A food packer fills bags and boxes on several lines, and people still stack them on pallets by hand. The work injures backs, and the night shift is hard to staff. The packer wants a floor-mounted six-axis palletizing robot arm for each line. It must take a load from the conveyor, tip it if the stacking pattern asks for that, and set it down on pallets standing round it.

The packer runs the arms itself and pays for every repair. Its fitters want few kinds of spares, and want to replace whatever wears or ages where the robot stands. Product dust settles everywhere, and the area is hosed down each night.

The control cabinet stands apart and supplies three-phase 400 V. The gripper needs two 6 mm air lines and 12 electrical cores at the wrist. The floor is concrete, drilled for M20 anchors.

The maker is a machining and assembly shop. It can spend €80,000 on tooling for the whole arm.

| Item | Target or limit |
|---|---|
| Yearly volume | 300 |
| Payload | 210 kg, centred up to 300 mm beyond the tool face |
| Reach, base axis to wrist centre | 2674 mm |
| Turn about the base | at least 160° each way |
| Full load swung 100° at full reach, tool down | 2.0 s at most |
| Repeatability | ±0.5 mm |
| Mass, for the site's lifting gear | 1250 kg at most |
| Base with its sockets | within 900 × 900 mm |
| Mean power in a cycle | 8 kW |
| Protection | IP65 |
| Tool face | ISO 9409-1-125-6-M10 |
| Price without cabinet | €40,000 at most |

The designer's answer:

**What the load asks of the arm**

The payload weighs 210 × 9.81 = 2060 N. Stretched out, it hangs 0.685 + 1.564 + 0.230 = 2.48 m from the shoulder, which is 5100 N m. With the arm's own weight I estimate 9800 N m. With the load 300 mm further out, the bend joint holds 2060 × 0.53 = 1090 N m, and about 1120 with the head. Mass near the tool is therefore dear: a kilogram in the wrist costs the shoulder about 20 N m.

**Getting 2674 mm from a low base**

1. *A short lower arm and a long forearm.* The shoulder stands 435 mm ahead of the base axis. The links are 685 and 1564 mm. With the lower arm 80° forward and the forearm level, the reach is 435 + 675 + 1564 = 2674 mm. Two equal links would put the 102 kg elbow motor and reducer 440 mm further out, adding 440 N m at full stretch. The short arm also keeps the elbow axis within 1015 mm of the floor, where a fitter can work on it. The price is a dead zone: the wrist cannot come nearer the shoulder than 1.13 m.

2. *The elbow motor at the elbow.* A rod from a motor at the shoulder would move that mass back. But a parallelogram loses its leverage near 0° and 180°, and this elbow turns 175°.

**Holding up the arm without a counterweight**

3. *A gas balancer.* The chosen shoulder reducer bears 6500 N m on average, so 9800 needs help. A counterweight on a 0.5 m lever would weigh 5200 / (9.81 × 0.5) = 1060 kg, which breaks the mass limit. A nitrogen cylinder with a 50 mm rod pushes 1963 mm² × 16.1 MPa, about 31.5 kN, at its highest pressure. At the forward limit it gives about 30 kN on a lever of 174 mm, or 5200 N m. Its dead centre lies 8° behind upright, so it lifts the arm from both sides.

**Six joints from few kinds of spares**

4. *Cycloidal reducers whose own bearings carry the joints.* At 2.9 m, 0.5 mm is only 0.17 mrad, which rules out a chain or a belt as the last stage. The shoulder and elbow share one reducer type. The three wrist joints share one 2 kW motor.

| Joint | Needed, steady | Drive, steady / peak | Tilt on bearings, standing unless stated / allowed |
|---|---|---|---|
| A1 base | starts only | 3200 / 8000 N m | about 14,000 / 20,000 N m |
| A2 shoulder | 6200 N m (estimate, at 30° forward) | 6500 / 12,400 | up to 12,300 in a swing (8000, and 31.5 kN of balancer on 0.137 m) / 13,000 |
| A3 elbow | 6250 (estimate) | 6500 / 12,400 | below A2's / 13,000 |
| A4 roll | 1120 | 1200 / 2640 | about 2350 / 3600 |
| A5 bend | 1120 | 1200 / 2670 | 1120 / 2200 |
| A6 tool | 2060 × off-centre distance | 700 / 1550 | 780 / 1500 |

   A6 holds the load up to 700 / 2060 = 0.34 m off its axis.

5. *Gearing for the swing.* A1 has gears of 30 and 120 teeth and a 45:1 reducer, 180:1 in all. The load's inertia is 210 × 2.67² = 1500 kg m², and I estimate as much again for the arm. Then 8000 / 3000 = 2.7 rad/s², and 100° at up to 100°/s takes about 1.7 s.

6. *The A5 motor across the wrist, with a 2:1 toothed belt.* On the joint's axis, the 198 mm motor would stick out sideways into the stack.

**Iron where it must be stiff, aluminium at the wrist**

7. *Ductile iron for base, turret, lower arm, elbow, forearm, roll drum and head.* At the forearm's waist (158 mm across, 14 mm wall) the load gives 2060 × 1.43 = 2940 N m, or 14 MPa. Ductile iron endures about 120 MPa even when notched, so strength is ample there; stiffness sets the section. Aluminium would need about 2.4 times the second moment of area. The two service windows sit in the flanks, near the neutral axis.

8. *A356 aluminium for the wrist body*, because of the 20 N m per kilogram.

**Turning cables through 360°**

9. *A hollow reducer at the base.* Cables looped outside would sweep the floor and catch. Sixteen lines rise through a tube with a 70 mm bore, arch over and meet their first clamp on the turret. The free length is 364 + 170 + 138 = 672 mm, so ±180° twists them about 270° a metre; the cable is bought for 360°. The 46 mm sleeve runs in a 54 mm guide, which cannot grip it.

10. *Twist at the elbow and the roll joint too.* The harness enters the elbow on its axis. The wrist leads share ±200° over 0.7 m. At the shoulder the harness hangs in an open loop, and so do the A6 leads at the bend joint, in a soft sleeve.

**Stopping a runaway arm**

11. *A swinging lever at A1.* A fixed stop cannot allow a full turn. A lug in the base pushes this lever aside until it meets its shoulder 2° beyond the range. A full-speed swing brings 4.6 kJ; whether the lever can bend that far without slipping over the lug is to be worked out.

12. *Crush cups at A2 and A3.* Each aluminium cup has 562 mm² of wall and yields at about 562 × 190 = 107 kN. I estimate 3 kJ over 20 mm of crush. With the load 300 mm out, a full-speed crash at full stretch may bring as much or more, so this is to be tested. The load alone brings ½ × 210 × 2.78² × 1.57² = 2.0 kJ and the arm about as much again, so A2's cups must grow to take it all; their size and seats are to be worked out. A motor that still drives adds up to 12,400 × 0.020 / 0.194 = 1.3 kJ at either joint, so A3's cups must be reckoned again too. Used cups are replaced with one screw each.

**Hosing down**

13. *Seal the connections and drain the rest.* Covers have gaskets and the reducers of A1 to A5 have lip seals. Water that comes down the A1 tube reaches a room with only unbroken lines, and leaves by eight 10 mm holes in the bottom cover. Foam seals shut this room off from the sockets.

**Bought parts**

Motors with brakes and absolute encoders, reducers, balancer cylinder, belt, bearings, seals, plugs, clamps and screws.

**Making 300 a year**

- *Large links, belt cover and balancer eye:* sand cast, then milled only on seats and joints. €80,000 over 300 arms is €267 each in the first year; dies for links this size would exceed it. Welded links would need jigging and stress relief every time. Casting asks for draft of about 1° and openings that carry the cores.
- *Pins, flanges, cable tubes, pulleys and cups:* turned. Gears are hobbed and case-hardened.
- *Covers, brackets and guards:* laser-cut sheet, mostly flat, so that no press tool is needed.
- *Connector plate, stop lever and small blocks:* milled from bar.
- *Gaskets:* cut from sheet.

**Assembly**

1. Base, A1 reducer, turret, cable tube, sockets and bottom cover.
2. A1 stop, A2's crush cups and A1 motor.
3. Lower arm with the A2 reducer, then its motor.
4. Balancer, uncharged, onto its rear pin and up into the fork.
5. A3's crush cups, the elbow with the A3 reducer, then its motor.
6. Forearm, roll drum and roll flange.
7. Wrist, head, tool flange and A6 motor.
8. Harness, laid as the joints are closed; then grease, gas charge and zeroing.

**Service**

The encoders' back-up cells lift out under a hatch on the base. A hand hole in the wrist reaches the A5 motor's plugs. Taking out the A5 belt or the motor of A2, A3 or A5 cuts that joint off from its brake, and the arm could drop. So the joint first goes where it can fall no further. For A5 the tool hangs straight down. For A2 and A3 the load comes off, A1 turns the arm over free floor, and the forearm and then the lower arm lean right back. Their limits end 1° short of the rear crush cups, so the controller then opens each brake in short steps until the joint lies on its cup. There I estimate that the lower arm and elbow press back with 2400 N m and the forearm with 1900, 4300 in all, while the balancer pushes forward with 26 kN on 0.12 m, or 3100. The arm thus stays down, but nothing may come off the forearm while the A2 motor is out. If a motor is dead, the controller opens its brake in such steps the whole way. For A2 the forearm must lean right back first, or the balancer can hold the arm up: at full stretch without load it gives 5200 N m against 9800 − 5100 = 4700. For A3 the lower arm leans right back first, and the forearm sinks onto whichever cup it leans toward. A5 sinks until the tool hangs. The A4 motor comes out only with the roll drum, so the wrist comes off too. The harness is clamped behind the bottom cover, and the screws between the A1 reducer and the turret go in from there too, so the arm must be lifted off the floor to change either. The harness clamp must therefore open from the connector box, and the harness draw out through the tube; how its ends pass the turret's 52 mm outlet and the 22 mm between the base duct's roof and the bottom cover is to be worked out. For the reducers and the A4 motor I know no cheap cure: does the packer accept a hoist and a parted arm for these?

**Check against the brief**

The model that follows still lacks what I ask for at the cups, the hand hole and the harness; all three hold up its release.

| Target | Verdict |
|---|---|
| 300 a year | processes chosen for it; output to be tested |
| 210 kg, 300 mm out | missed until the rim of the wrist's hand hole is thickened; the rest to be tested, as A2 to A5 have only 4 to 7% in hand standing |
| Reach 2674 mm | met, 2674 at A2's forward limit |
| Turn 160° each way | met, 180° |
| Swing in 2.0 s | to be tested; about 1.7 s worked |
| ±0.5 mm | to be tested |
| 1250 kg | met, 1110 kg |
| Base 900 × 900 mm | met, about 775 × 690 with sockets |
| 8 kW mean | to be tested; one swing start takes ½ × 3000 × 1.75² = 4.6 kJ |
| IP65 | to be tested |
| Tool face | met: six M10 and a 10 mm pin hole on 125 mm, pilot 80 mm |
| 400 V, gripper lines, M20 anchors | met: 400 V motors, two 6 mm hoses and a 12-pole socket at the wrist, eight 22 mm anchor holes |
| Replacement where it stands | missed for the harness and the A1 reducer (arm lifted), the A2 to A5 reducers (arm parted at the joint) and the A4 motor (wrist off); met for cells, crush cups, the belt and the other motors; open for the balancer (whether it can come out while the arm lies on its rear cup) and the wrist leads (how their plugs pass the A4 tube) |
| Price, tooling | not costed, and needs quotes for bought parts, castings and patterns before release; shared reducers and motors, sand casting and flat sheet serve them |

Weak spots, all still open:
- Top speeds suit short moves only, since the large motors give their steady torque up to 1500 rpm and A2 turns its motor at 3750. The motors' heating over the packer's real cycle must be worked out.
- A4 to A6 have no hard stops. They need these, or safety-rated limits in the controller.
- Drives at their peak can overload a neighbour's bearings. At full stretch A2 puts 12,400 + 5200 + 7400 × 0.435 = 20,800 N m on A1's, and A4 can put up to 2640 N m on A5's. A5 puts 2670 + 2060 × 0.466 = 3630 N m on A4's, before the wrist's own weight. The controller must limit those starts; its limits have yet to be set from the allowed tilts above.
- The gap under the foot must not be grouted shut, or the drains fail. The installation drawing must say so.
- The rim of the wrist's hand hole may see 140 MPa at A4's peak, an estimate to be tested. Cast A356 endures only about 60 MPa over millions of starts, and a crack here drops the load. The rim must be thickened to stay below that, at 20 N m on A2 for each kilogram; by how much is to be worked out.

design.py (build123d, millimetres) builds the pieces and their assembly, and ends with product, the parts list, where each made piece names the folder of its shop programs. Its other words: bodies: what moves as one, the first standing still; joins: how the copies of a body hold; joints: a tree, each at 0 in the pose drawn; stops: copies that meet at the end of a range; loops: pins that close a linkage; couples: gears, screws, belts and cables; followers: pushed along until they touch; cables: drawn only; order: each copy with the way it comes from, and how far; show: about six seconds of the product at work; stands: false if it is held, hung or bolted down; mounted: what a wall, door or bench holds; pushed: stays until it is moved on; bends: pressed aside as the other moves; yearly: how many are made in a year; spec: the ratings, loads, sizes and flows of such a product; drives: what moves each axis; tools: tool points with their payload. Part 1 of 5:

FILE: design.py
"""Six-axis palletizing robot arm: 210 kg payload, 2674 reach. The front of the robot is -x."""
import math
from bisect import bisect
from functools import cache
from itertools import accumulate
from typing import NamedTuple

from build123d import *


# ---- Axes ----
SHOULDER_X, SHOULDER_Z = -435, 330      # A2 from A1 and from the floor
ARM, FOREARM, HAND = 685, 1564, 230     # A2 to A3, A3 to the wrist centre, wrist centre to the tool face
LEAN, RAISE, BEND = 45, 26.5, 47
A2_RANGE, OVERRUN = (LEAN - 60, LEAN + 80), 1
A3_RANGE = (-35, 140)                   # of the forearm, forward of the lower arm

# ---- Shop sizes ----
DRAFT, LEAD = 1, 1                      # draft of castings in degrees, lead-in chamfer of seats
PITCH = {3: 0.5, 4: 0.7, 5: 0.8, 6: 1, 8: 1.25, 10: 1.5, 12: 1.75, 16: 2, 20: 2.5}
CLEAR = {3: 3.4, 4: 4.5, 5: 5.5, 6: 6.6, 8: 9, 10: 11, 12: 13.5, 16: 17.5, 20: 22}
HEAD = {3: 5.5, 4: 7, 5: 8.5, 6: 10, 8: 13, 10: 16, 12: 18, 16: 24}     # ISO 4762
KEY = {3: 2.5, 4: 3, 5: 4, 6: 5, 8: 6, 10: 8, 12: 10, 16: 14}
PLAY, PRESS = 0.04, 0.03                # off a spigot's diameter, onto a key's width
GASKET, SQUEEZED = 1.5, 1.2             # rubber sheet as cut, and under its cover's screws
PANEL, BRACKET = 4, 6                   # sheet that is tapped M3 and M4, and M6
DOWEL = (8, 20)                         # ISO 2338, pressed in by half its length
DIAMOND = (7.94, 1.5, 6, 11)            # a relieved dowel's head: diameter over its two lands, their width, its width across them, its length
DIAMOND_SHANK = 8.02                    # p6, pressed into a hole of H7
ZERO_PINS = (12, 8, 6)                  # reamed holes that a pin or a two-pin gauge lines up at a joint's zero: A2, A1, the others
LIFTING_THREAD = (20, 30)               # for swivel hoist rings


class Holes(NamedTuple):
    """Holes of one size; each place has its z pointing out of the work."""
    places: list
    d: float
    depth: float
    kind: str = "drill"     # drill, tap, ream or sink (for an ISO 10642 head)
    fine: float = 0         # pitch of a fine thread

    @property
    def pitch(self):
        return self.fine or PITCH[self.d]


class Seat(NamedTuple):
    """A stepped bore below a plane: (diameter, depth, lead-in) for each step."""
    plane: Plane
    steps: list


class Motor(NamedTuple):
    """AC servo with brake and encoder; z = 0 is the flange face, the shaft points to -z, the sockets to +x."""
    square: float
    flange: float
    corner: float
    body: float
    notch: float
    stator: float
    brake: float
    encoder: tuple      # diameter, top, reach of its socket
    pilot: float
    pcd: float
    screw: int
    shaft: tuple        # diameter, length
    key: tuple          # ISO 773: width, height above the shaft


class Reducer(NamedTuple):
    """Two-stage cycloidal unit; z = 0 is the seat of the case's flange, the carrier's face looks to +z."""
    flange: tuple       # diameter, height
    spigot: tuple       # diameter, length
    neck: tuple         # diameter, top
    carrier: tuple      # diameter, top
    race: float         # section of the main bearings
    case_screws: tuple  # count, size, pitch circle
    carrier_screws: tuple   # angles, size, pitch circle
    input: float        # diameter of the input gear or sleeve
    dowel: tuple        # in the carrier's face: angle, pitch circle
    ways: tuple = ()    # three openings that let grease through the carrier: diameter, pitch circle


MAIN_MOTOR = Motor(180, 18, 232, 168, 25, 200, 278, (74, 304, 76), 114.3, 200, 12, (35, 70), (10, 3))
SHOULDER_MOTOR = MAIN_MOTOR._replace(stator=220, brake=298, encoder=(74, 324, 76))
WRIST_MOTOR = Motor(100, 10, 134, 100, 16, 146, 170, (84, 198, 46), 95, 115, 8, (19, 45), (6, 2.5))
SHAFT_SHOULDER = 5                      # from a motor's flange to where a hub stops on its shaft, 2 clear of the pilot
SOCKET, POWER_THREAD, SIGNAL_THREAD = 16, 23, 17    # height of the motors' M23 and M17 sockets
PLUG_AXIS, PLUG_TAIL = 34, 62
WAIST = Reducer((424, 20), (360, 54), (356, 32), (324, 40), 7, (16, 12, 392),
                ((0, 22.5, 45, 67.5, 90, 140, 162.5, 185, 207.5, 230, 310, 335), 16, 284), 120, (347.5, 284))
MAIN = Reducer((330, 22), (280, 67), (262, 67), (230, 80), 10, (32, 12, 306),
               ([q + a for q in range(0, 360, 90) for a in (-22, 0, 22)], 16, 190), 55, (45, 152), (30, 80))
ROLL = Reducer((228, 16), (196, 50), (194, 24), (172, 30), 8, (16, 8, 212), (range(15, 360, 30), 10, 124), 56, (180, 124))
BENDER = Reducer((190, 12), (156, 54), (152, 20), (128, 28), 7, (16, 8, 173), ([way * a for way in (1, -1) for a in range(32, 180, 25)], 12, 96), 25, (180, 96))
TURNER = Reducer((156, 12), (124, 74), (120, 13), (100, 20), 5, (16, 6, 142), ([17.5 + a for a in range(0, 360, 40)], 12, 60), 32, (317.5, 78), (6, 78))
MOTOR_SEAT = 120                        # from the seat of a main reducer to its motor's flange
WAIST_GEARS = (2, 30, 120)              # module, pinion, wheel
ROLL_GEARS = (1.5, 24, 66)
BACKLASH = 0.15
BELT_PITCH, BELT_WIDTH, PULLEY_TEETH = 8, 20, (22, 44)      # HTD 8M
BELT_CENTRES = 246.4                    # for a belt of 760
RATIO = {"A1": 45, "A2": 250, "A3": 250, "A4": 87, "A5": 121, "A6": 141}           # of the reducers alone
RATING = {"A1": 3200, "A2": 6500, "A3": 6500, "A4": 1200, "A5": 1200, "A6": 700}    # their mean torque for 6000 hours, N m
TILT = {"A1": 20000, "A2": 13000, "A3": 13000, "A4": 3600, "A5": 2200, "A6": 1500}  # the moment that their main bearings bear, N m
START_STOP = 2.5                        # times that mean, which they bear in every cycle
TORQUE = {"Main": (35, 62), "Shoulder": (38, 62), "Wrist": (6.4, 13.8)}     # of the motors: steady, and at their drives' current limit, N m
EFFICIENCY = 0.8                        # from a motor to its joint

# ---- Base ----
FOOT, FOOT_CORNER, FOOT_TOP, SOLE = 345, 180, 30, 4     # half width, half length of a flat, top, underside
CONE = [(340, FOOT_TOP), (335.5, FOOT_TOP + 4), (334, 48, 4), (320, 50, 4), (282, 130, 10)]
BASE_TOP, WELL, WAIST_SEAT = 130, 232, 88
BOX_X, BOX_Y, BOX_TOP, BOX_WALL = 378, 130, 106, 12     # connector box at the rear
ANCHOR_PCD, ANCHOR_ANGLES = 676, [q + a for q in range(45, 360, 90) for a in (-8, 8)]
RIB_ANGLES = (-72, 72)
WELL_DRAINS = (10, (50, 94, 124))       # diameter, angles
DRAIN_PAD = (304, 24, 76, 102)          # flat boss on the cone round each: radius of its face, width, z from, z to
BASE_POCKETS = [(25, 24), *((a, 32) for a in range(53, 300, 37)), (311, 24)]     # from, through
COVER_SEAT, DUCT = 12, (168, 31)        # bottom cover's seat; width and roof of the cable duct
BOTTOM_SHEET, FOAM = 3, (5, 3.25)       # that cover, and its closed-cell gasket as cut and as squeezed against the cast seat
BOTTOM_DRAINS = (10, 8, 320)            # in that cover, for water that comes down the A1 tube: diameter, count, pitch circle
WINDOW = (200, 28, 86)                  # behind the connector plate: width, sill, top
HATCH, HATCH_RIM = (92, 80), 11         # over the back-up cells, on top of the box

# ---- A1 stop: a lever hangs from the turret's rear wall into a track round the base's well. A lug in the track swings it aside, so that A1 has
# its whole turn, until it meets its shoulder 2 degrees beyond the limit. A crash at full speed bends it, and it is renewed
LEDGE, TRACK, TRACK_LUG = 100, 270, 28  # the track's milled floor, its outer radius, the lug's width
LIMITERS = (15, 502)                    # M12 holes in the floor for blocks that cut the range: their spacing in degrees, pitch circle
LEVER_PIVOT = (12, 232, 225)            # angle about A1, radius of its seat, z
LEVER, LEVER_SWING = (30, 7, 120, 25), 25       # radius at the pivot, taper of its flanks, length, thickness; its swing each way
LEVER_SHOULDER, LEVER_PIN = 57, (32, 16, 44, 5)     # how far below the pivot it is held; the pin's diameter, depth in the turret, head and its height

# ---- Turret ----
SKIRT, SKIRT_Z, DECK, TUB_FLOOR, TUB_WALL = 226, 124, 137, 182, 20
# The tub's far wall runs on past the A2 motor into the ear's back, and buttresses it above and below
TUB = [(-300, -30, 22), (-255, -133, -80), (-40, -10, 137), (164, -96, 45), (110, 160, 90), (-130, 170, 80), (-470, 172, -116), (-470, 30, 20)]
TUB_ROOM = [(-204, 36, 52), (-40, -10, 137 - TUB_WALL), (60, -92, 30), (150, -10, 30), (110, 160, 74), (-130, 170, 64), (-212, 110, 40)]
TUB_SIDE = [(-450, 170), (-325, DECK), (230, DECK), (230, 225, 12), (112, 282, 12), (110, 302, 12), (-372, 491, 60), (-450, 491)]
FAR_WALL, MOTOR_ROOM = [(95, 495), (275, 215)], (134, 10)       # that wall's top as (y, z); radius and fillet of the room round the A2 motor
TUB_RISE = [(236, DECK), (290, 157, 40), (560, 157)]    # the underside rises beyond the skirt: radius, z
NICHE = (-312, 30, 216, 60)             # cores out the ear's root from the tub: x of its end, y, z, diameter
EAR, MOTOR_BOSS, HUB_SEAT, JOINT_GAP = 178, 120, -60, 5
WAIST_MOTOR_ANGLE, WAIST_MOTOR_Z = 115, 206
PORT = (-200, 214, 58)                  # hole in the near wall: x, z, diameter
TAIL_PIN, TAIL_BOSS, TAIL_FACE = (152, 206), 46, -146
EXIT = (-205, 78, 146, 52)              # the clamp from which the harness leaves the tub: x, y, heading; the hole that it passes
WAIST_TUBE = 80                         # guards the harness in the A1 reducer
STANDPIPE = (76, 3, 120)                # on that tube, to guide the harness where it twists: diameter, wall, length
ZERO_PAD = (212, -144, -104, 175)       # on the tail, for the A1 zero block: x of its face, y from, y to, top
GUIDE_LUG = (-555, -425, -52, -14, 138)     # under the ear: x from, x to, y from, y to, bottom

# ---- Lower arm: x from A2 to A3, z to the front ----
ARM_BACK, ARM_FACE, TIP_FACE, ARM_WALL = -146, -315, -232, 24
HUB, TIP, MOTOR_RECESS = 172, 150, 252
FORK_PIN, FORK_BOSS, FORK_GAP, FORK_BLEND, EYE_ROOM = (13, 184), 86, 104, 18, 56
BEAM = [(ARM, 0, TIP), (215, 427, -220), (*FORK_PIN, FORK_BOSS), (262, -34, 90), (450, -412, -300)]
WEB = [(0, 0, HUB - 8), (330, 120, 70), BEAM[1], BEAM[2]]
CROWN_ALONG = [(-140, 1), (30, 0.95), (200, 1.05), (370, 1.3), (540, 0.45), (710, 0), (880, 0)]    # control net of the near face
CROWN_ACROSS = [(-210, 0), (-75, 0.7), (60, 1.35), (195, 0.97), (330, 0.92)]
CAP_RECESS, CAP_SEAT, CAP_SCREWS = 116, -300, (6, 70)
ELBOW_SEAT = -105
HUB_LUG, LUG_Y = (214, 32, 20), (-101, -65)     # the hub's two lugs: radius of the tip, its width, slope of the flanks; y from, y to
LUG_ANGLES, STOP_RADIUS, ZERO_RADIUS = (152, -8), 194, 188     # the first stops the arm in front and zeroes it, the second stops it behind
BUFFER_HEIGHT = 18
CRUSH_CUP = (38, 27, 45, 5)     # A2's buffers, which A3 has too, bear 105 kN unharmed and take 3 kJ as they crush by 20, then are renewed: diameter, bore, height, floor
ELBOW_STOP_Y, ELBOW_STOP_WIDTH = -82, 44        # of the block that carries A3's buffers, and of the elbow's horns that meet them
STOP_EAR = [(ARM + 8, -136), (ARM - 4, -232, 10), (ARM - 122, -194, 20), (ARM - 216, -100, 12), (ARM - 110, -84)]      # under that block, behind the harness
STOP_EAR_SECTION = [(0, 0), (169, 0, 10), (170, -37), (240, -37), (240, 2), (TIP + 12, 76), (0, 76)]     # radius about A3, depth from the arm's back
CLAMP_PLACES = [(146, -321, 60, 8), (432, -308, -6, -22)]       # the harness's clamps: x, y of the pad, z, heading

# ---- Forearm: x from A3 to the wrist, z to the underside ----
ELBOW_DRUM, ELBOW_WALL = 168, 24
HORN, HORN_ANGLES = (216, 26, 72), (-46, 85)    # they stop A3 behind and in front: radius of the tip, width there and at the root; their flanks' angles
LUG_BEVEL = (20, 30)                    # lets the elbow's lug pass the arm while the front buffer crushes: outward, backward
ELBOW_GLAND, BULKHEAD = 140, (112, 76, 96)      # on the A3 axis, where the harness only twists: y; flange, hole, pitch circle
ROOT, ROOT_FLANGE, ROOT_PILOT, ROOT_SPIGOT = 215, (138, 20), 200, 199.88
ELBOW_NECK = [(-20, 0, 4, 128), (70, 10, 13, 146), (140, 5, 7, 143), (ROOT - 14, 0, 0, 135)]     # x, centre, radius
TUBE_END, END_FLANGE = 1008, 14
SEAT_SKIN, ROOT_COLLAR, END_RELIEF = 2, 228, (60, 9)    # cut off the flanges' backs for the screws' heads: outside the root's collar, and in scallops of a diameter that reach so far past each end screw
# x, radius, height of the underside, fullness of the underside
TUBE = [(ROOT + 10, 112, 112, 2), (300, 108, 108, 2), (440, 95, 95, 2), (600, 80, 80, 2), (665, 79, 80, 2),
        (730, 80, 102, 2.5), (805, 84, 134, 3.2), (870, 86, 138, 3.2), (TUBE_END - 8, 86, 138, 3.2)]
TUBE_WALLS = (20, 18, 17, 15, 14, 12, 10, 10, 10)
END_RIM = 23                            # of the end flange, round the tube
OVAL_X, OVAL, OVAL_FACE = 848, (176, 94), -92
FAR_OVAL, LEAD_CLAMP_Y = (430, 106), -56        # a second window, x and y, and the pad opposite it on which the wrist's leads are clamped
DRUM_FOOT, DRUM_CREASE, ROLL_SEAT = 1033, (120, 1060), 1108
ROLL_FLANGE = (230, 20)
STOP_X, STOP_PAD = 1088, 122

# ---- Wrist body: x = 0 at the wrist centre ----
WRIST_FOOT = ROLL_SEAT + ROLL.carrier[1] + ROLL_FLANGE[1] - FOREARM
WRIST_FLANGE, NECK, WRIST_WALL, WRIST_PILOT, WRIST_SPIGOT = (115, 24), 70, 13, 148, 147.9
NEAR_FACE, CHEEK_IN, BEND_SEAT, CHEEK_OUT = -95, 84, 106, 156
POT, NOSE = (164, 14), (58, 29)         # on the cheek inside the belt cover, round the A5 reducer's tail and its input bearing: diameter, height
BENDER_TAIL = (150, 18)                 # that end of the reducer is slimmer, and the grease passes round it
CHEEK = [(0, 0, 102), (-258, 0, 85)]
WRIST_BOX = [(-300, -55, 23), (-176, -57, 21), (-154, -26, 22), (-154, 26, 22), (-176, 57, 21), (-300, 55, 23)]
SWING, SWING_WIDTH = 178, 124           # trough in which the A6 motor swings
PLATE_X, WRIST_PLATE, PLATE_PAD = -268, (54, 116), 1.5      # the plate lies on a milled pad
BELT_Y, COVER_DEPTH, COVER_FLANGE, COVER_RIM = 175, 52, 8, 13
COVER_SPOT_FACE = (10, 1.5)             # under the head of each of the belt cover's screws: diameter, depth
HAND_HOLE, HAND_RIM = (84, 104), 12     # cover on top of the neck, over the A5 motor's plugs
HAND_WINDOW = [size - 2 * HAND_RIM for size in HAND_HOLE[::-1]]     # under it, with round ends, as the neck carries the payload

# ---- Head: x along the tool's axis ----
BARREL, DISC, DISC_IN, DISC_OUT = 77, 92, 61, 80
DISC_PILOT, SPOT_FACE, MOTOR_NOTCH = (150, 4.5), (20, 2), 122       # ring round the A5 carrier, and the seats of its screws: diameter, height; room for them and the A6 motor
HEAD_MOTOR, TURN_SEAT = 55, 178
TOOL_FLANGE = (160, 80, 125, 10)        # ISO 9409-1-125-6-M10: diameter, pilot, pitch circle, screws and dowel

# ---- Balancer: x from the rear pin to the front pin ----
BALANCER_Y, PIN, PIN_SEAT, EYE_WIDTH = -195, 40, 50, 44
PIN_HEAD = (57, 4)                      # of the front pin
THRUST_WASHER = (60, PIN + 0.2, 3)      # between the front eye and that pin's shoulder
NEEDLES, NEEDLE_SEAT = (50, 30), 49.96  # NK 40/30: outside, width, and its P7 seat
EYE_SHOULDER, EYE_SEAL = 47, 4          # the bore that the bearing stops against, and the width of the seal on each side
EYE_NECK, BOOT_END, CYLINDER = 70, 267, 84
BOOT_SEAT, BREATHER = 72, 6             # the barrel's nose, on which the band squeezes the boot's cuff; the hole in its lowest fold

# ---- Harness ----
SLEEVE, WRIST_SLEEVE, HOSE = 44, 30, 6                      # its grey sleeves, and the gripper's air hoses
WAIST_SLEEVE, ROLL_SLEEVE = 46, 24                          # round the lines where A1 and A4 twist them
TUBE_GROMMET = (54, 5, 3)                                   # on the standpipe; the A1 sleeve turns freely in it: bore, radius of its mouths, height of its rim
DRIP_COLLAR = (82, 14)                                      # on that sleeve, over the grommet: diameter, height
# The lines in the order in which they lie in the base: diameter, and radius and angle in the bundle that rises through A1
LINES = {"A4 power": (9, 17.5, 270), "A5 power": (9, 17.5, 237), "A6 power": (9, 17.5, 303), "A1 power": (12, 7, 270), "A2 power": (12, 7, 150), "A3 power": (12, 7, 30),
         "earth": (4, 17.5, 207), "A1 encoder": (7, 17.5, 333), "A2 encoder": (7, 17.5, 181), "A3 encoder": (7, 17.5, 359), "A4 encoder": (6, 17.5, 155),
         "A5 encoder": (6, 17.5, 25), "A6 encoder": (6, 17.5, 129), "gripper": (6, 17.5, 51), "air in": (HOSE, 17.5, 103), "air back": (HOSE, 17.5, 77)}
LANE, TRUNK_CLAMP, LINE_GAP = 20, 194, 1.2                  # their flat run under the A1 reducer: z, x of its clamp, gap between them
TRUNK_BAR = 18                                              # that clamp's width along the lines
TRUNK_SEAL, SEAL_GRIP = (DUCT[0] + 4, 14, 10), 1            # the foam on its back, as cut: length, height, thickness; its notches are so much smaller than the lines
ARCH, TUB_CLAMP = (415, 54, 200), (268, 140)                # their arch over the standpipe: z, radius, heading; the clamp under its far end: z, heading
# The lines that pass A4: diameter, and y and z in the grommet that grips them in the wrist
WRIST_LINES = {"A5 power": (9, 5.2, 0), "A6 power": (9, -5.2, 0), "A5 encoder": (6, -3.6, 8.4), "gripper": (6, 3.6, 8.4), "A6 encoder": (6, -6.9, -8.2),
               "air in": (HOSE, 0, -8), "air back": (HOSE, 6.9, -8.2)}


# ---- Frames ----
def sin(a):
    return math.sin(math.radians(a))


def cos(a):
    return math.cos(math.radians(a))


def facing(way, x=0, y=0, z=0, x_dir=None):
    """A plane through a point that looks along an axis: "+X", "-Y" and so on."""
    z_dir = [(1 if way[0] == "+" else -1) * (way[1] == a) for a in "XYZ"]
    return Plane((x, y, z), x_dir=x_dir or ((0, 1, 0) if way[1] == "X" else (1, 0, 0)), z_dir=z_dir)


def side(y):
    """The plane at y in which x and z are drawn; it looks to -y."""
    return facing("-Y", y=y)


def polar(plane, pcd, angles):
    return [plane.location * Rot(0, 0, a) * Pos(pcd / 2, 0, 0) for a in angles]


def ring(plane, count, pcd):
    return polar(plane, pcd, [360 * (k + 0.5) / count for k in range(count)])


def spots(plane, points):
    return [plane.location * Pos(*p) for p in points]


def corners(plane, a, b):
    return spots(plane, [(i * a / 2, j * b / 2) for i in (-1, 1) for j in (-1, 1)])


def local(plane, places):
    return [tuple(plane.to_local_coords(p.position))[:2] for p in places]


def lifted(places, by):
    return [p * Pos(0, 0, by) for p in places]


def on_rim(plane, radius, angle, z=0):
    """A place on a cylinder about the plane's normal, looking outward."""
    return plane.location * Rot(0, 0, angle) * facing("+X", radius, 0, z).location


def dowel_places(r, plane):
    return polar(plane, r.dowel[1], r.dowel[:1])


def case_places(r, plane):
    return ring(plane, r.case_screws[0], r.case_screws[2])


def carrier_places(r, plane):
    return polar(plane, r.carrier_screws[2], r.carrier_screws[0])


def motor_places(m, plane):
    return ring(plane, 4, m.pcd)


def centres(gears):
    return gears[0] * (gears[1] + gears[2]) / 2


ON_ARM = Pos(SHOULDER_X, 0, SHOULDER_Z) * Rot(0, LEAN - 90, 0)
ON_FOREARM = ON_ARM * Pos(ARM, 0, 0) * Rot(0, -LEAN - RAISE, 0)
ON_WRIST = ON_FOREARM * Pos(FOREARM, 0, 0)
ON_HEAD = ON_WRIST * Rot(0, -BEND, 0)
FRONT_PIN = (ON_ARM * Pos(FORK_PIN[0], BALANCER_Y, FORK_PIN[1])).position
REAR_PIN = Vector(TAIL_PIN[0], BALANCER_Y, TAIL_PIN[1])
BALANCER = (FRONT_PIN - REAR_PIN).length
ON_BALANCER = Plane(REAR_PIN, x_dir=FRONT_PIN - REAR_PIN, z_dir=(0, -1, 0)).location

# Seats of the reducers and motors, each in the frame of the link that carries it
WAIST_PLANE = facing("+Z", z=WAIST_SEAT)
WAIST_TOP = WAIST_SEAT + WAIST.carrier[1]
WAIST_MOTOR = facing("+Z", centres(WAIST_GEARS) * cos(WAIST_MOTOR_ANGLE), centres(WAIST_GEARS) * sin(WAIST_MOTOR_ANGLE), WAIST_MOTOR_Z, (0, -1, 0))
EAR_PLANE = facing("+Y", SHOULDER_X, HUB_SEAT, SHOULDER_Z)
HUB_PLANE = facing("+Y", y=HUB_SEAT)
TIP_PLANE = facing("-Y", ARM, ELBOW_SEAT, 0, (-1, 0, 0))
ELBOW_PLANE = side(ELBOW_SEAT)
ROLL_PLANE = facing("+X", ROLL_SEAT)
ROLL_MOTOR_PLANE = facing("-X", TUBE_END, 0, centres(ROLL_GEARS), (0, 0, -1))
BEND_PLANE = side(BEND_SEAT)
BEND_MOTOR_PLANE = facing("-Y", -BELT_CENTRES, CHEEK_OUT, 0, (-1, 0, 0))
TURN_PLANE = facing("+X", TURN_SEAT)
TURN_MOTOR_PLANE = facing("-X", HEAD_MOTOR, x_dir=(0, -1, 0))


# ---- Sketches and features that many pieces share ----
def profile(points, plane=Plane.XY):
    """A face through (u, v) corners; a third number rounds that corner."""
    area = sum(a[0] * b[1] - a[1] * b[0] for a, b in zip(points, [*points[1:], points[0]]))
    face = Face(Wire.make_polygon([p[:2] for p in points][::1 if area > 0 else -1]))
    for u, v, *radius in points:
        if radius:
            face = face.fillet_2d(radius[0], [min(face.vertices(), key=lambda c: math.hypot(c.X - u, c.Y - v))])
    return plane * face


def contour(circles, plane=Plane.XY, inset=0):
    """A face bounded by arcs of (u, v, radius) and their tangents, anticlockwise; a negative radius is hollow."""
    circles = [(Vector(u, v), r - inset) for u, v, r in circles]
    pairs = list(zip(circles, circles[1:] + circles[:1]))
    normals = [math.degrees(math.atan2((b - a).Y, (b - a).X) - math.acos((ra - rb) / (b - a).length)) for (a, ra), (b, rb) in pairs]
    edges = []
    for k, ((a, ra), (b, rb)) in enumerate(pairs):
        start, end = normals[k - 1], normals[k]
        turn = (end - start) % 360 - (360 if ra < 0 else 0)
        edges.append(Edge.make_three_point_arc(*(a + Vector(cos(t), sin(t)) * ra for t in (start, start + turn / 2, end))))
        edges.append(Edge.make_line(a + Vector(cos(end), sin(end)) * ra, b + Vector(cos(end), sin(end)) * rb))
    return plane * Face(Wire(edges))


def oblong(a, b, r, plane=Plane.XY):
    return profile([(-a / 2, -b / 2, r), (a / 2, -b / 2, r), (a / 2, b / 2, r), (-a / 2, b / 2, r)], plane)


def opening(cover, rim, plane=Plane.XY):
    """The window under an oblong cover."""
    return oblong(cover[0] - 2 * rim, cover[1] - 2 * rim, 4, plane)


def stadium(length, width, plane=Plane.XY):
    return contour([((width - length) / 2, 0, width / 2), ((length - width) / 2, 0, width / 2)], plane)


def disc(d, plane=Plane.XY):
    return Face(Wire.make_circle(d / 2, plane))


def turned(points, plane=Plane.XY):
    """The solid that a profile of (radius, z) sweeps about the plane's normal."""
    return plane * Solid.revolve(profile(points, Plane.XZ), 360, Axis.Z)


def rod(d, z0, z1, plane=Plane.XY):
    return Solid.make_cylinder(d / 2, z1 - z0, plane.offset(z0))


def block(x0, x1, y0, y1, z0, z1):
    return Solid.make_box(x1 - x0, y1 - y0, z1 - z0, Plane((x0, y0, z0)))


def hole_shape(h):
    """What the drill, and the tap or countersink after it, leave."""
    r, depth, mouth = h.d / 2, h.depth, [(h.d / 2, 0)]
    if h.kind == "tap":
        r, depth = (h.d - h.pitch) / 2, h.depth + 3 * h.pitch
        mouth += [(h.d / 2, -h.depth), (r, -h.depth)]
    if h.kind == "sink":
        r = CLEAR[h.d] / 2
        mouth = [(1.12 * h.d, 0), (r, r - 1.12 * h.d)]
    return turned([(0, 0), *mouth, (r, -depth), (0, -depth - 0.6 * r)])


def drill(*sets):
    for h in sets:
        shape = hole_shape(h)
        add([shape.moved(p) for p in h.places], mode=Mode.SUBTRACT)


def seat_shape(seat):
    points, top = [(0, 0)], 0
    for d, depth, lead in seat.steps:
        points += [(d / 2 + lead, -top), (d / 2, -top - lead)] if lead else [(d / 2, -top)]
        points.append((d / 2, -depth))
        top = depth
    return turned([*points, (0, -top)], seat.plane)


def bore(*seats):
    for seat in seats:
        add(seat_shape(seat), mode=Mode.SUBTRACT)


def eased(d):
    """The seat for a reducer's h7 spigot, in the middle of H7."""
    return d + (0.03 if d > 250 else 0.02)


def dowel_holes(places, pressed=False):
    return Holes(places, DOWEL[0], DOWEL[1] / 2 + (0.5 if pressed else 2), "ream")


def zero_hole(place, depth=8):
    return Holes([place], ZERO_PINS[2], depth, "ream")


def turned_over(places):
    return [p * Rot(180, 0, 0) for p in places]


def counterbores(places, d, depth):
    return [Seat(Plane(p), [(d, depth, 0)]) for p in places]


def level(shape, plane):
    """The edges of a shape that lie in a plane."""
    return [e for e in shape.edges() if all(abs(plane.to_local_coords(e @ t).Z) < 1e-3 for t in (0, 0.3, 0.6))]


def section_points(half, top, under, fullness, count=12):
    """The forearm's section in (y, z): a round top and a fuller underside, both with draft from z = 0."""
    halves = []
    for high, power in ((under, fullness), (-top, 2)):
        lean = 0.026 * abs(high)
        turns = [k * math.pi / 400 for k in range(401)]
        rise = [abs(math.sin(t)) ** (2 / power) if 0 < k < 400 else 0 for k, t in enumerate(turns)]
        fine = [Vector((half - lean * r) * math.copysign(abs(math.cos(t)) ** (2 / power), math.cos(t)), high * r) for t, r in zip(turns, rise)]
        run = [0, *accumulate((b - a).length for a, b in zip(fine, fine[1:]))]
        marks = [(bisect(run, s := run[-1] * k / count) - 1, s) for k in range(1, count)]
        points = [fine[0], *(fine[i] + (fine[i + 1] - fine[i]) * ((s - run[i]) / (run[i + 1] - run[i])) for i, s in marks), fine[-1]]
        halves.append((points, [Vector(-lean, way * high).normalized() * (run[-1] / count) for way in (1, -1)]))
    return halves


def tube_section(x, radius, under, fullness):
    edges = [Edge.make_spline(points, ways, parameters=list(range(13)), scale=False) for points, ways in section_points(radius, radius, under, fullness)]
    return facing("+X", x) * Wire(edges)


def even(rows, count=26):
    """Rows at even steps, on curves that pass through the given ones and never overshoot them."""
    steps = [b[0] - a[0] for a, b in zip(rows, rows[1:])]
    rates = [[(v - u) / h for u, v in zip(a, b)] for a, b, h in zip(rows, rows[1:], steps)]
    slopes = [rates[0], *([2 * p * q / (p + q) if p * q > 0 else 0 for p, q in zip(a, b)] for a, b in zip(rates, rates[1:])), rates[-1]]
    for i in range(count):
        s, k = i * sum(steps) / (count - 1), 0
        while k < len(steps) - 1 and s > steps[k]:
            s, k = s - steps[k], k + 1
        t, h = s / steps[k], steps[k]
        yield [(1 + 2 * t) * (1 - t) ** 2 * a + t * (1 - t) ** 2 * h * p + t * t * (3 - 2 * t) * b + t * t * (t - 1) * h * q
               for a, b, p, q in zip(rows[k], rows[k + 1], slopes[k], slopes[k + 1])]


# ---- Base ----
REAR_PLANE, REAR_STOCK = facing("+X", BOX_X, 0, (WINDOW[1] + WINDOW[2]) / 2), 4.5      # milled flat for the gasket
BOTTOM_COVER = [(0, 0, 226), (BOX_X - 28, -100, 22), (BOX_X - 28, 100, 22)]
# The duct, the box and the room between them: length, width, corner, x, height
BASE_ROOMS = [(180, DUCT[0], 10, 240, DUCT[1]), (90, WINDOW[0] + 6, 12, BOX_X - BOX_WALL - 50, BOX_TOP - BOX_WALL - 4), (76, DUCT[0] + 6, 12, 252, 68)]
BOTTOM_SCREWS = [*polar(facing("-Z", z=COVER_SEAT), 428, range(60, 301, 48)), *spots(facing("-Z", z=COVER_SEAT), [(x, way * y) for x, y in ((240, 98), (BOX_X - 34, 111)) for way in (-1, 1)])]
REAR_SCREWS = spots(REAR_PLANE, [(u, v) for u in (-110, 0, 110) for v in (-38, 38)])
EARTH_PLACE = facing("+Z", BOX_X - 30, BOX_Y - 16, BOX_TOP).location
HATCH_PLANE = facing("+Z", 335, 58, BOX_TOP + 2, (0, 1, 0))
HATCH_SCREWS = corners(HATCH_PLANE, HATCH[0] - 12, HATCH[1] - 12)
ZERO_PLANE = facing("+X", ZERO_PAD[0], sum(ZERO_PAD[1:3]) / 2, DECK + 19)
ZERO_SCREWS, ZERO_DOWELS = [(-12, -6), (12, -6)], [(-12, 9), (12, 9)]
ZERO_PIN = facing("+Z", ZERO_PAD[0] + 12, ZERO_PLANE.origin.Y, LEDGE).location      # under the zero block when A1 is at 0; its pin is relieved radially, and sets only the angle
CLAMP_SEAT, CLAMP_SCREWS = facing("-Z", TRUNK_CLAMP, 0, DUCT[1]), [(0, -76), (0, 76)]
ANCHORS = polar(facing("+Z", z=FOOT_TOP - 2), ANCHOR_PCD, ANCHOR_ANGLES)
FOOT_PINS = Holes(corners(facing("+Z", z=FOOT_TOP), 2 * FOOT - 32, 2 * FOOT_CORNER - 32), 9, FOOT_TOP)     # locate the base on its floor plate
BASE_SEAT = Seat(facing("+Z", z=WAIST_SEAT + 3), [(WAIST.flange[0] + 8, 3, 0), (eased(WAIST.spigot[0]), WAIST.spigot[1] + 5, LEAD)])
ANCHOR_SEATS = counterbores(lifted(ANCHORS, 40), 42, 40)
BASE_HOLES = [Holes(case_places(WAIST, WAIST_PLANE), 12, 29, "tap"),
              Holes(ANCHORS, CLEAR[20], FOOT_TOP),      # eight M20 floor anchors
              Holes(BOTTOM_SCREWS, 5, 12, "tap"), Holes(REAR_SCREWS, 5, 11, "tap"), Holes([EARTH_PLACE], 8, 14, "tap"),
              Holes([ZERO_PIN], ZERO_PINS[1], 12, "ream"), Holes(spots(CLAMP_SEAT, CLAMP_SCREWS), 4, 12, "tap"), Holes(HATCH_SCREWS, 4, 9, "tap"),
              Holes(polar(facing("+Z", z=LEDGE), LIMITERS[1], [LEVER_PIVOT[0] + 180 + a for a in range(LIMITERS[0], 360, LIMITERS[0])]), 12, 18, "tap"),
              Holes([on_rim(WAIST_PLANE, DRAIN_PAD[0], a, 4) for a in WELL_DRAINS[1]], WELL_DRAINS[0], 89)]


@cache
def base_body():
    """Octagonal foot, cone, ribs, drain bosses and connector box."""
    octagon = [(x * cos(a) - y * sin(a), x * sin(a) + y * cos(a), 20) for a in range(0, 360, 90) for x, y in ((FOOT, -FOOT_CORNER), (FOOT, FOOT_CORNER))]
    with BuildPart() as p:
        extrude(profile(octagon, Plane.XY.offset(SOLE)), FOOT_TOP - SOLE, taper=2 * DRAFT)
        fillet(level(p.part, Plane.XY.offset(FOOT_TOP)), 4)
        add(turned([(0, FOOT_TOP), *CONE, (0, BASE_TOP)]))
        with BuildPart() as box:
            extrude(oblong(200, 2 * BOX_Y, 8, facing("+Z", BOX_X + REAR_STOCK - 100, 0, SOLE)), BOX_TOP - SOLE, taper=DRAFT)
            fillet(level(box.part, Plane.XY.offset(BOX_TOP)), 5)
        extrude(oblong(*HATCH, 6, HATCH_PLANE), -3, taper=-3)
        for a in RIB_ANGLES:
            ribs = [Plane.XY.offset(z) * Rot(0, 0, a) for z in (FOOT_TOP, BASE_TOP - 3)]
            loft([oblong(60, 30, 8, Plane(ribs[0] * Pos(318, 0))), oblong(40, 22, 8, Plane(ribs[1] * Pos(274, 0)))])
        reach, width, low, high = DRAIN_PAD
        for a in WELL_DRAINS[1]:
            extrude(oblong(width, width, 4, Plane(Rot(0, 0, a) * Pos(reach - width / 2, 0, low))), high - low, taper=DRAFT)
        for a in range(45, 360, 90):    # soles under the anchors
            extrude(oblong(46, 150, 12, Plane(Rot(0, 0, a) * Pos(ANCHOR_PCD / 2 + 2, 0, 0))), SOLE)
        add(block(-FOOT - 1, -FOOT + 6, -32, 32, SOLE, FOOT_TOP - 6))      # datum pad
    return p.part


@cache
def base_rooms():
    """What is hollow in the base from below: the cover's recess, the duct, the box and pockets between ribs."""
    pocket = [(240, 0), (292, 0), (286, 44, 8), (274, 68, 8), (242, 68, 8)]
    with BuildPart() as p:
        extrude(contour(BOTTOM_COVER, Plane.XY.offset(-1)), COVER_SEAT + 1, taper=3)
        add(turned([(0, 0), (WAIST.spigot[0] / 2 + 6, 0), (WAIST.spigot[0] / 2 + 4, WAIST_SEAT - WAIST.spigot[1] + 2), (0, WAIST_SEAT - WAIST.spigot[1] + 2)]))
        for *size, x, height in BASE_ROOMS:
            extrude(oblong(*size, facing("+Z", x)), height, taper=2)
        extrude(oblong(WINDOW[0], WINDOW[2] - WINDOW[1], 10, REAR_PLANE.offset(-30)), 40)
        extrude(opening(HATCH, HATCH_RIM, HATCH_PLANE.offset(-24)), 36)
        for start, angle in BASE_POCKETS:
            revolve(profile(pocket, Plane(Rot(0, 0, start) * Plane.XZ.location)), Axis.Z, angle)
    return p.part


def stop_track(z, inset=0):
    """The ring in which the A1 stop lever runs, with the gap that its lug leaves."""
    plane = Plane(Rot(0, 0, LEVER_PIVOT[0] + 180) * Pos(0, 0, z))
    track = (disc(2 * (TRACK - inset)) - disc(2 * WELL - 24) - oblong(120, TRACK_LUG + 2 * inset, 1, Plane((WELL, 0, 0)))).face()
    return plane * track.fillet_2d(12 - inset, [v for v in track.vertices() if v.X > WELL])


@cache
def base_well():
    well = turned([(0, WAIST_SEAT + 3), (WELL - 2, WAIST_SEAT + 3, 4), (WELL, BASE_TOP + 1), (0, BASE_TOP + 1)])
    with BuildPart() as p:
        extrude(stop_track(LEDGE + SEAT_SKIN), BASE_TOP - LEDGE, (0, 0, 1), taper=-2 * DRAFT)
        add(well)
    return p.part


def make_base():
    with BuildPart() as p:
        add(base_body())
        add([base_rooms(), base_well()], mode=Mode.SUBTRACT)
        extrude(stop_track(LEDGE, 2), SEAT_SKIN, (0, 0, 1), mode=Mode.SUBTRACT)
        split(bisect_by=REAR_PLANE, keep=Keep.BOTTOM)
        bore(BASE_SEAT, *ANCHOR_SEATS)
        drill(*BASE_HOLES, FOOT_PINS)
    return p.part


# ---- Turret ----
EAR_FACE = EAR_PLANE.offset(MOTOR_SEAT)
TAIL_PLANE = facing("-Y", TAIL_PIN[0], TAIL_FACE, TAIL_PIN[1])
TUBE_PLANE = facing("+Z", z=TUB_FLOOR - 2)
MARK_PLANE = facing("-X", SHOULDER_X - EAR - 4, 12, SHOULDER_Z + 12)
MARK_POINTS = [(-8, 0), (10, 0)]
GUIDE_PLANE = facing("-X", GUIDE_LUG[0], sum(GUIDE_LUG[2:4]) / 2, GUIDE_LUG[4] + 34, (0, 0, 1))
TUB_BRACKET = facing("+Z", 2 * ARCH[1] * cos(ARCH[2]), 2 * ARCH[1] * sin(ARCH[2]), TUB_FLOOR, (-cos(TUB_CLAMP[1]), -sin(TUB_CLAMP[1]), 0))
TUB_BRACKET_POINTS = [(-8, -30), (-8, 30)]
LEVER_PLANE = Plane(on_rim(Plane.XY, LEVER_PIVOT[1], LEVER_PIVOT[0], LEVER_PIVOT[2]))
LEVER_ROOM = LEVER[3] + 1
EXIT_CLAMP = facing("+Z", *EXIT[:2], TUB_FLOOR, (sin(EXIT[2]), -cos(EXIT[2]), 0))       # the harness runs along its y
SHOULDER_PLANE = facing("-Y", SHOULDER_X, LUG_Y[0], SHOULDER_Z)
# Every grease room has an inlet and an outlet. A main reducer's inlet runs between a carrier screw and a motor screw
INLET_ANGLE, INLET_Z, GREASE_RECESS = 34.5, MAIN.carrier[1] + 10, (130, 10)
INLET_PLUG, INLET_BORE = 16, 12
EAR_INLET = on_rim(EAR_PLANE, EAR + 6, INLET_ANGLE - 90, INLET_Z)
WAIST_INLET = polar(facing("+Z", z=TUB_FLOOR), WAIST.carrier_screws[2], [11])[0]
GREASE_PLACES = [WAIST_INLET, facing("+Z", 70, -70, TUB_FLOOR).location]
LIFTING_PLACES = [on_rim(EAR_PLANE, EAR + 3, -90, 78), Rot(0, 0, 2) * facing("+X", 205.5, -70, 160).location, facing("+Y", 60, 250, 164).location]
TURRET_EARTH = facing("+Z", -168, -30, TUB_FLOOR).location
GEAR_ROOM = WAIST_GEARS[0] * (WAIST_GEARS[2] + 2) + 8


def saddle_places(d, plane):
    return spots(plane, [(-d / 2 - 10, 0), (d / 2 + 10, 0)])


def grease_holes(places, depth):
    return [Holes(places, 10, 13, "tap"), Holes(places, 5 if depth <= 50 else 7, depth)]


def inlet_holes(place, radius):
    """From a link's rim to the recess in front of a main reducer."""
    return [Holes([place], INLET_PLUG, 17, "tap"), Holes([place], INLET_BORE, radius + 1 - GREASE_RECESS[0] / 2)]


def lug_half_width(radius):
    tip, width, slope = HUB_LUG
    return width / 2 + (tip - radius) * sin(slope) / cos(slope)


def stop_seat(lug, end, way):
    """The seat of the buffer that a hub lug's flank meets just beyond an end of A2's range."""
    flank = Pos(STOP_RADIUS, way * lug_half_width(STOP_RADIUS), (LUG_Y[0] - LUG_Y[1]) / 2) * Rot(0, 0, way * (90 - HUB_LUG[2]))
    return SHOULDER_PLANE.location * Rot(0, 0, 90 - LEAN + lug + end + way * OVERRUN) * flank * facing("-X", CRUSH_CUP[2]).location


STOP_SEATS = [stop_seat(LUG_ANGLES[0], A2_RANGE[1], 1), stop_seat(LUG_ANGLES[1], A2_RANGE[0], -1)]


def lever_outline(radius, flare, length, corner, plane=Plane.XY):
    """Round about the A1 stop lever's pivot, with straight flanks that hang down from it and spread by an angle."""
    v = length - corner
    u = (radius - corner + v * sin(flare)) / cos(flare)
    return contour([(0, 0, radius), (-u, -v, corner), (u, -v, corner)], plane)


def lever_pocket():
    """Its flanks are the lever's shoulders."""
    return lever_outline(LEVER[0] + 1, LEVER_SWING - LEVER[1] - 0.8, LEVER_SHOULDER + 20, 12, LEVER_PLANE)


def carrier_seat(plane, start):
    """Room for a main reducer's neck, the pilot for its carrier and a recess that spreads its grease, from start above the case's seat."""
    top = MAIN.carrier[1]
    return Seat(plane.offset(start).reverse(), [(MAIN.neck[0] + 6, top - 7 - start, 0), (eased(MAIN.carrier[0]), top - start, LEAD),
                                                (GREASE_RECESS[0], top + GREASE_RECESS[1] - start, 0)])


def motor_seat(plane):
    """Pilot for a main motor, seat for the input gear's lip seal, and the way through."""
    return Seat(plane, [(MAIN_MOTOR.pilot, 5, LEAD), (MAIN.input + 17, 20, LEAD), (MAIN.input + 5, MOTOR_SEAT - MAIN.carrier[1] - GREASE_RECESS[1] + 1, 0)])


def carrier_holes(plane):
    """Through holes for the carrier's screws, under their counterbores, the motor's tapped holes and the carrier's dowel."""
    return [Holes(lifted(carrier_places(MAIN, plane), -18), CLEAR[16], MOTOR_SEAT - MAIN.carrier[1] - 17), Holes(motor_places(MAIN_MOTOR, plane), 12, 26, "tap"),
            dowel_holes(turned_over(dowel_places(MAIN, plane.offset(MAIN.carrier[1] - MOTOR_SEAT))))]


TURRET_SEATS = {
    "waist": Seat(facing("-Z", z=SKIRT_Z), [(eased(WAIST.carrier[0]), WAIST_TOP - SKIRT_Z, LEAD)]),
    "pinion": Seat(WAIST_MOTOR, [(MAIN_MOTOR.pilot, 5, LEAD), (74, WAIST_MOTOR_Z - WAIST_TOP - 6, 0)]),
    "tube": Seat(TUBE_PLANE.offset(32), [(106, 32, 0), (WAIST_TUBE, 32 + 18, LEAD)]),
    "carrier": carrier_seat(EAR_PLANE, 38),
    "motor": motor_seat(EAR_FACE),
    "pin": Seat(TAIL_PLANE, [(PIN_SEAT, 56, LEAD)]),
    "lever": Seat(LEVER_PLANE, [(*LEVER_PIN[:2], LEAD)]),
}
EAR_COUNTERBORES = counterbores(carrier_places(MAIN, EAR_FACE), 26, 18)
DRAINS = Holes(spots(facing("+Z", z=TUB_FLOOR), [(-205, -8), (150, 185), (-165, 185), (166, 90)]), 9, TUB_FLOOR - SKIRT_Z + 4)
TURRET_HOLES = [Holes(polar(facing("-Z", z=WAIST_TOP), WAIST.carrier_screws[2], [-a for a in WAIST.carrier_screws[0]]), 16, 28, "tap"),
                Holes(motor_places(MAIN_MOTOR, WAIST_MOTOR), 12, 26, "tap"), Holes(ring(TUBE_PLANE, 4, 92), 5, 10, "tap"),
                *carrier_holes(EAR_FACE),
                Holes(spots(MARK_PLANE, MARK_POINTS), 5, 10, "tap"), Holes(spots(GUIDE_PLANE, [(-12, 0), (12, 0)]), 6, 14, "tap"),
                Holes(spots(TUB_BRACKET, TUB_BRACKET_POINTS), 6, 12, "tap"), Holes(saddle_places(SLEEVE, EXIT_CLAMP), 6, 12, "tap"),
                Holes([TURRET_EARTH], 6, 9, "tap"), *inlet_holes(EAR_INLET, EAR + 6),
                *grease_holes(GREASE_PLACES[:1], TUB_FLOOR - WAIST_TOP + 1), *grease_holes(GREASE_PLACES[1:], 20),
                dowel_holes(turned_over(dowel_places(WAIST, Plane.XY.offset(WAIST_TOP)))), Holes(STOP_SEATS, 8, 17, "tap"), Holes(LIFTING_PLACES, *LIFTING_THREAD, "tap"),
                Holes(spots(ZERO_PLANE, ZERO_SCREWS), 6, 14, "tap"), dowel_holes(spots(ZERO_PLANE, ZERO_DOWELS), True), Holes([LEVER_PLANE.offset(-LEVER_PIN[1]).location], 12, 21, "tap"),
                Holes(polar(facing("-Y", SHOULDER_X, GUIDE_LUG[2], SHOULDER_Z), 2 * ZERO_RADIUS, [90 + LUG_ANGLES[0]]), ZERO_PINS[0], 24, "ream")]      # the arm upright

@cache
def turret_body():
    """Skirt, tub, shoulder ear with its buttresses, the stops of A1 and A2 and the balancer's tail boss."""
    x0, x1, y0, y1, bottom = GUIDE_LUG
    with BuildPart() as p:
        extrude(contour(TUB, Plane.XY.offset(DECK)), 380, taper=DRAFT)
        add(block(-460, -200, HUB_SEAT + JOINT_GAP, HUB_SEAT + MOTOR_SEAT - 4, DECK, 500))       # the ear's root is as thick and as deep as the ear
        extrude(profile(TUB_SIDE, side(300)), 500, mode=Mode.INTERSECT)
        extrude(profile([*FAR_WALL, (FAR_WALL[1][0], FAR_WALL[0][1])], facing("+X", -460)), 760, mode=Mode.SUBTRACT)
        r, corner = MOTOR_ROOM
        add(turned([(0, -4), (r, -4, corner), (r + 10, 200), (0, 200)], EAR_FACE), mode=Mode.SUBTRACT)
        add(block(TAIL_PIN[0], ZERO_PAD[0], *ZERO_PAD[1:3], DECK, ZERO_PAD[3]))
        add(turned([*TUB_RISE, (TUB_RISE[-1][0], DECK)]), mode=Mode.SUBTRACT)
        add(turned([(0, SKIRT_Z), (SKIRT, SKIRT_Z), (SKIRT, DECK), (SKIRT - 1, DECK + 1), (0, DECK + 1)]))
        add(turned([(0, JOINT_GAP), (EAR, JOINT_GAP, 4), (EAR, MOTOR_SEAT - 18, 8), (EAR - 12, MOTOR_SEAT - 4, 6), (MOTOR_BOSS, MOTOR_SEAT - 4), (MOTOR_BOSS, MOTOR_SEAT), (0, MOTOR_SEAT)], EAR_PLANE))
        r = TAIL_BOSS
        extrude(profile([(-r - 8, DECK - TAIL_PIN[1]), (r + 4, DECK - TAIL_PIN[1]), (r, r, r - 1), (-r, r, r - 1)], TAIL_PLANE), -80)
        extrude(profile([(x0, bottom, 10), (x1, bottom, 10), (x1 + 20, 170), (x0, 215)], side(y1)), y1 - y0)
        extrude(oblong(46, 44, 6, MARK_PLANE), -14)
        add([rod(2 * INLET_PLUG, -18, 0, Plane(EAR_INLET)), rod(2 * LIFTING_THREAD[0] + 4, -12, 0, Plane(LIFTING_PLACES[0]))])
        front, rear = (spots(Plane(seat), [(-20 * way, 0), (20 * way, 0), (20 * way, 0, -45)]) for seat, way in zip(STOP_SEATS, (-1, 1)))
        extrude(profile(local(SHOULDER_PLANE, front + rear[::-1]), SHOULDER_PLANE), -53)
        extrude(lever_outline(LEVER[0] + 18, 40, LEVER_SHOULDER, 14, LEVER_PLANE.offset(LEVER_ROOM)), -90)
        for a in (26, -40):      # lugs on the ear's rim
            extrude(oblong(34, 56, 6, Plane(EAR_PLANE.location * Rot(0, 0, 180 - a) * Pos(EAR + 8, 0, 72) * Rot(0, 90, 0) * Rot(0, 0, 90))), -16)
    return p.part


def waist_motor_boss(top):
    """A ring round the motor's pilot, with a lobe for each screw."""
    foot, (x, y, _) = facing("+Z", z=TUB_FLOOR - 1), WAIST_MOTOR.origin
    lobes = [(x + r * cos(a), y + r * sin(a), size) for q in range(45, 360, 90) for a, r, size in ((q, MAIN_MOTOR.pcd / 2, 20), (q + 45, 134, -60))]
    return Solid.extrude(contour(lobes, foot), (0, 0, top - TUB_FLOOR + 1))


@cache
def turret_tub():
    """The open room in the turret, with the boss on which the A1 motor stands."""
    with BuildPart() as p:
        extrude(contour(TUB_ROOM, facing("+Z", z=TUB_FLOOR + 300), -3), -300, taper=1.5 * DRAFT)
        add(waist_motor_boss(WAIST_MOTOR_Z), mode=Mode.SUBTRACT)
    return p.part


@cache
def turret_pockets():
    """Cored pockets: the gear room, the skirt over the shoulder's bolt ring, the port, the niche, the harness's way out and the tail pin's hole."""
    return [turned([(0, SKIRT_Z - 10), (GEAR_ROOM / 2 + 1, SKIRT_Z - 10), (GEAR_ROOM / 2, WAIST_TOP + 36, 3), (0, WAIST_TOP + 36)]),
            turned([(0, -5), (MAIN.flange[0] / 2 + 4, -5), (MAIN.flange[0] / 2 + 3, 38, 3), (0, 38)], EAR_PLANE),
            rod(PORT[2], -15, 130, facing("-Y", PORT[0], 0, PORT[1])),
            turned([(0, 0), (NICHE[3] / 2, 0, 20), (NICHE[3] / 2 + 2, 110), (0, 110)], facing("+X", *NICHE[:3])),
            rod(EXIT[3], 2, 190, Plane(EXIT_CLAMP.location * facing("+Y", z=EXIT[3] / 2 - 1).location)),
            rod(PIN_SEAT - 6, -125, 20, TAIL_PLANE)]


def make_turret():
    with BuildPart() as p:
        add(turret_body())
        add(turret_tub(), mode=Mode.SUBTRACT)
        add(turret_pockets(), mode=Mode.SUBTRACT)
        extrude(lever_pocket(), LEVER_ROOM, mode=Mode.SUBTRACT)
        bore(*TURRET_SEATS.values(), *EAR_COUNTERBORES)
        drill(*TURRET_HOLES, DRAINS)
    return p.part


# ---- Lower arm ----
TIP_MOTOR = TIP_PLANE.offset(MOTOR_SEAT)
CAP_PLANE = facing("-Y", FORK_PIN[0], CAP_SEAT, FORK_PIN[1])
CLAMP_PLANES = [facing("-Y", x, y, z, (-sin(a), 0, cos(a))) for x, y, z, a in CLAMP_PLACES]     # x lies across the harness
BRACKET_SCREWS = [[(30, -32), (26, -62)], [(86, 4), (60, 2)]]
TIP_INLET = on_rim(TIP_PLANE, TIP - 0.5, 180 - INLET_ANGLE, INLET_Z)
HUB_GREASE = [*polar(side(ARM_BACK), 182, [174]), *polar(side(ARM_BACK), 222, [-46])]       # outlets of A2, behind its reducer
ELBOW_ZERO = (154, -40)     # the A3 zero pin, with the forearm square to the arm: -y, angle on the elbow
ELBOW_STOP_SEATS = [facing("-Y", ARM, ELBOW_STOP_Y).location * Rot(0, 0, end + horn + way * OVERRUN) * Pos(STOP_RADIUS, way * CRUSH_CUP[2]) * Rot(90 * way, 0, 0)
                    for end, horn, way in zip(A3_RANGE, HORN_ANGLES, (-1, 1))]
FORK_ROOF = -44     # heading of the balancer from the fork's pin when the arm has crushed its rear buffer
ARM_SEATS = {
    "case": Seat(HUB_PLANE, [(eased(MAIN.spigot[0]), MAIN.spigot[1] + 2, LEAD)]),
    "carrier": carrier_seat(TIP_PLANE, ELBOW_SEAT - ARM_BACK),
    "recess": Seat(TIP_MOTOR.offset(3), [(MOTOR_RECESS - 16, 3, 0)]),
    "motor": motor_seat(TIP_MOTOR),
    "cap": Seat(CAP_PLANE.offset(20), [(CAP_RECESS, 20, 0), (PIN_HEAD[0] + 1, 20 + PIN_HEAD[1], 0), (PIN_SEAT, 20 + 60, LEAD)]),
    "pin": Seat(facing("+Y", FORK_PIN[0], HUB_SEAT, FORK_PIN[1]), [(PIN, HUB_SEAT - ARM_BACK + 1, 0)]),
}
TIP_COUNTERBORES = counterbores(carrier_places(MAIN, TIP_MOTOR), 26, 18)
ARM_HOLES = [Holes(case_places(MAIN, HUB_PLANE), 12, 27, "tap"), *carrier_holes(TIP_MOTOR), Holes(ring(CAP_PLANE, *CAP_SCREWS), 6, 14, "tap"),
             Holes([s for plane, points in zip(CLAMP_PLANES, BRACKET_SCREWS) for s in spots(plane, points)], 6, 14, "tap"),
             *inlet_holes(TIP_INLET, TIP), Holes(HUB_GREASE, 10, HUB_SEAT - ARM_BACK - MAIN.spigot[1] + 1, "tap"),
             Holes(polar(side(LUG_Y[0]), 2 * ZERO_RADIUS, LUG_ANGLES[:1]), ZERO_PINS[0], LUG_Y[1] - LUG_Y[0] + 1, "ream"),
             zero_hole(on_rim(facing("-Y", ARM), TIP, 90 + ELBOW_ZERO[1], ELBOW_ZERO[0])), Holes(ELBOW_STOP_SEATS, 8, 17, "tap")]
HUB_PILOTS = Holes(case_places(MAIN, HUB_PLANE)[4:21:4], 9, HUB_SEAT - ARM_BACK + 1)      # run through, to hold the arm on the table


def arm_crown(wall=0):
    """All that lies outside the lower arm's near face, which falls away to the tip and to the rear edge."""
    net = [[(x, TIP_FACE + (ARM_FACE - TIP_FACE) * a * b + wall, z) for z, b in CROWN_ACROSS] for x, a in CROWN_ALONG]
    return Solid.extrude(Face.make_bezier_surface(net), (0, -120, 0))


def elbow_stop_outline(plane):
    """The block between the seats of A3's two buffers."""
    half = ELBOW_STOP_WIDTH / 2
    rear, front = (spots(Plane(seat), [(-half, 0), (half, 0)]) for seat in ELBOW_STOP_SEATS)
    return profile([(*q, 3) for q in local(plane, rear + front[::-1])], plane)


def elbow_stop():
    """That block on its ear."""
    back = side(ARM_BACK)
    with BuildPart() as p:
        extrude(profile(STOP_EAR, back), STOP_EAR_SECTION[-1][1], both=True, taper=DRAFT)
        add(turned(STOP_EAR_SECTION, facing("-Y", ARM, ARM_BACK)), mode=Mode.INTERSECT)
        extrude(elbow_stop_outline(back), ARM_BACK - ELBOW_STOP_Y - ELBOW_STOP_WIDTH / 2)
        fillet(p.faces().filter_by(Axis.Y).sort_by(Axis.Y)[-2].inner_wires()[0].edges(), 3)
    return p.part
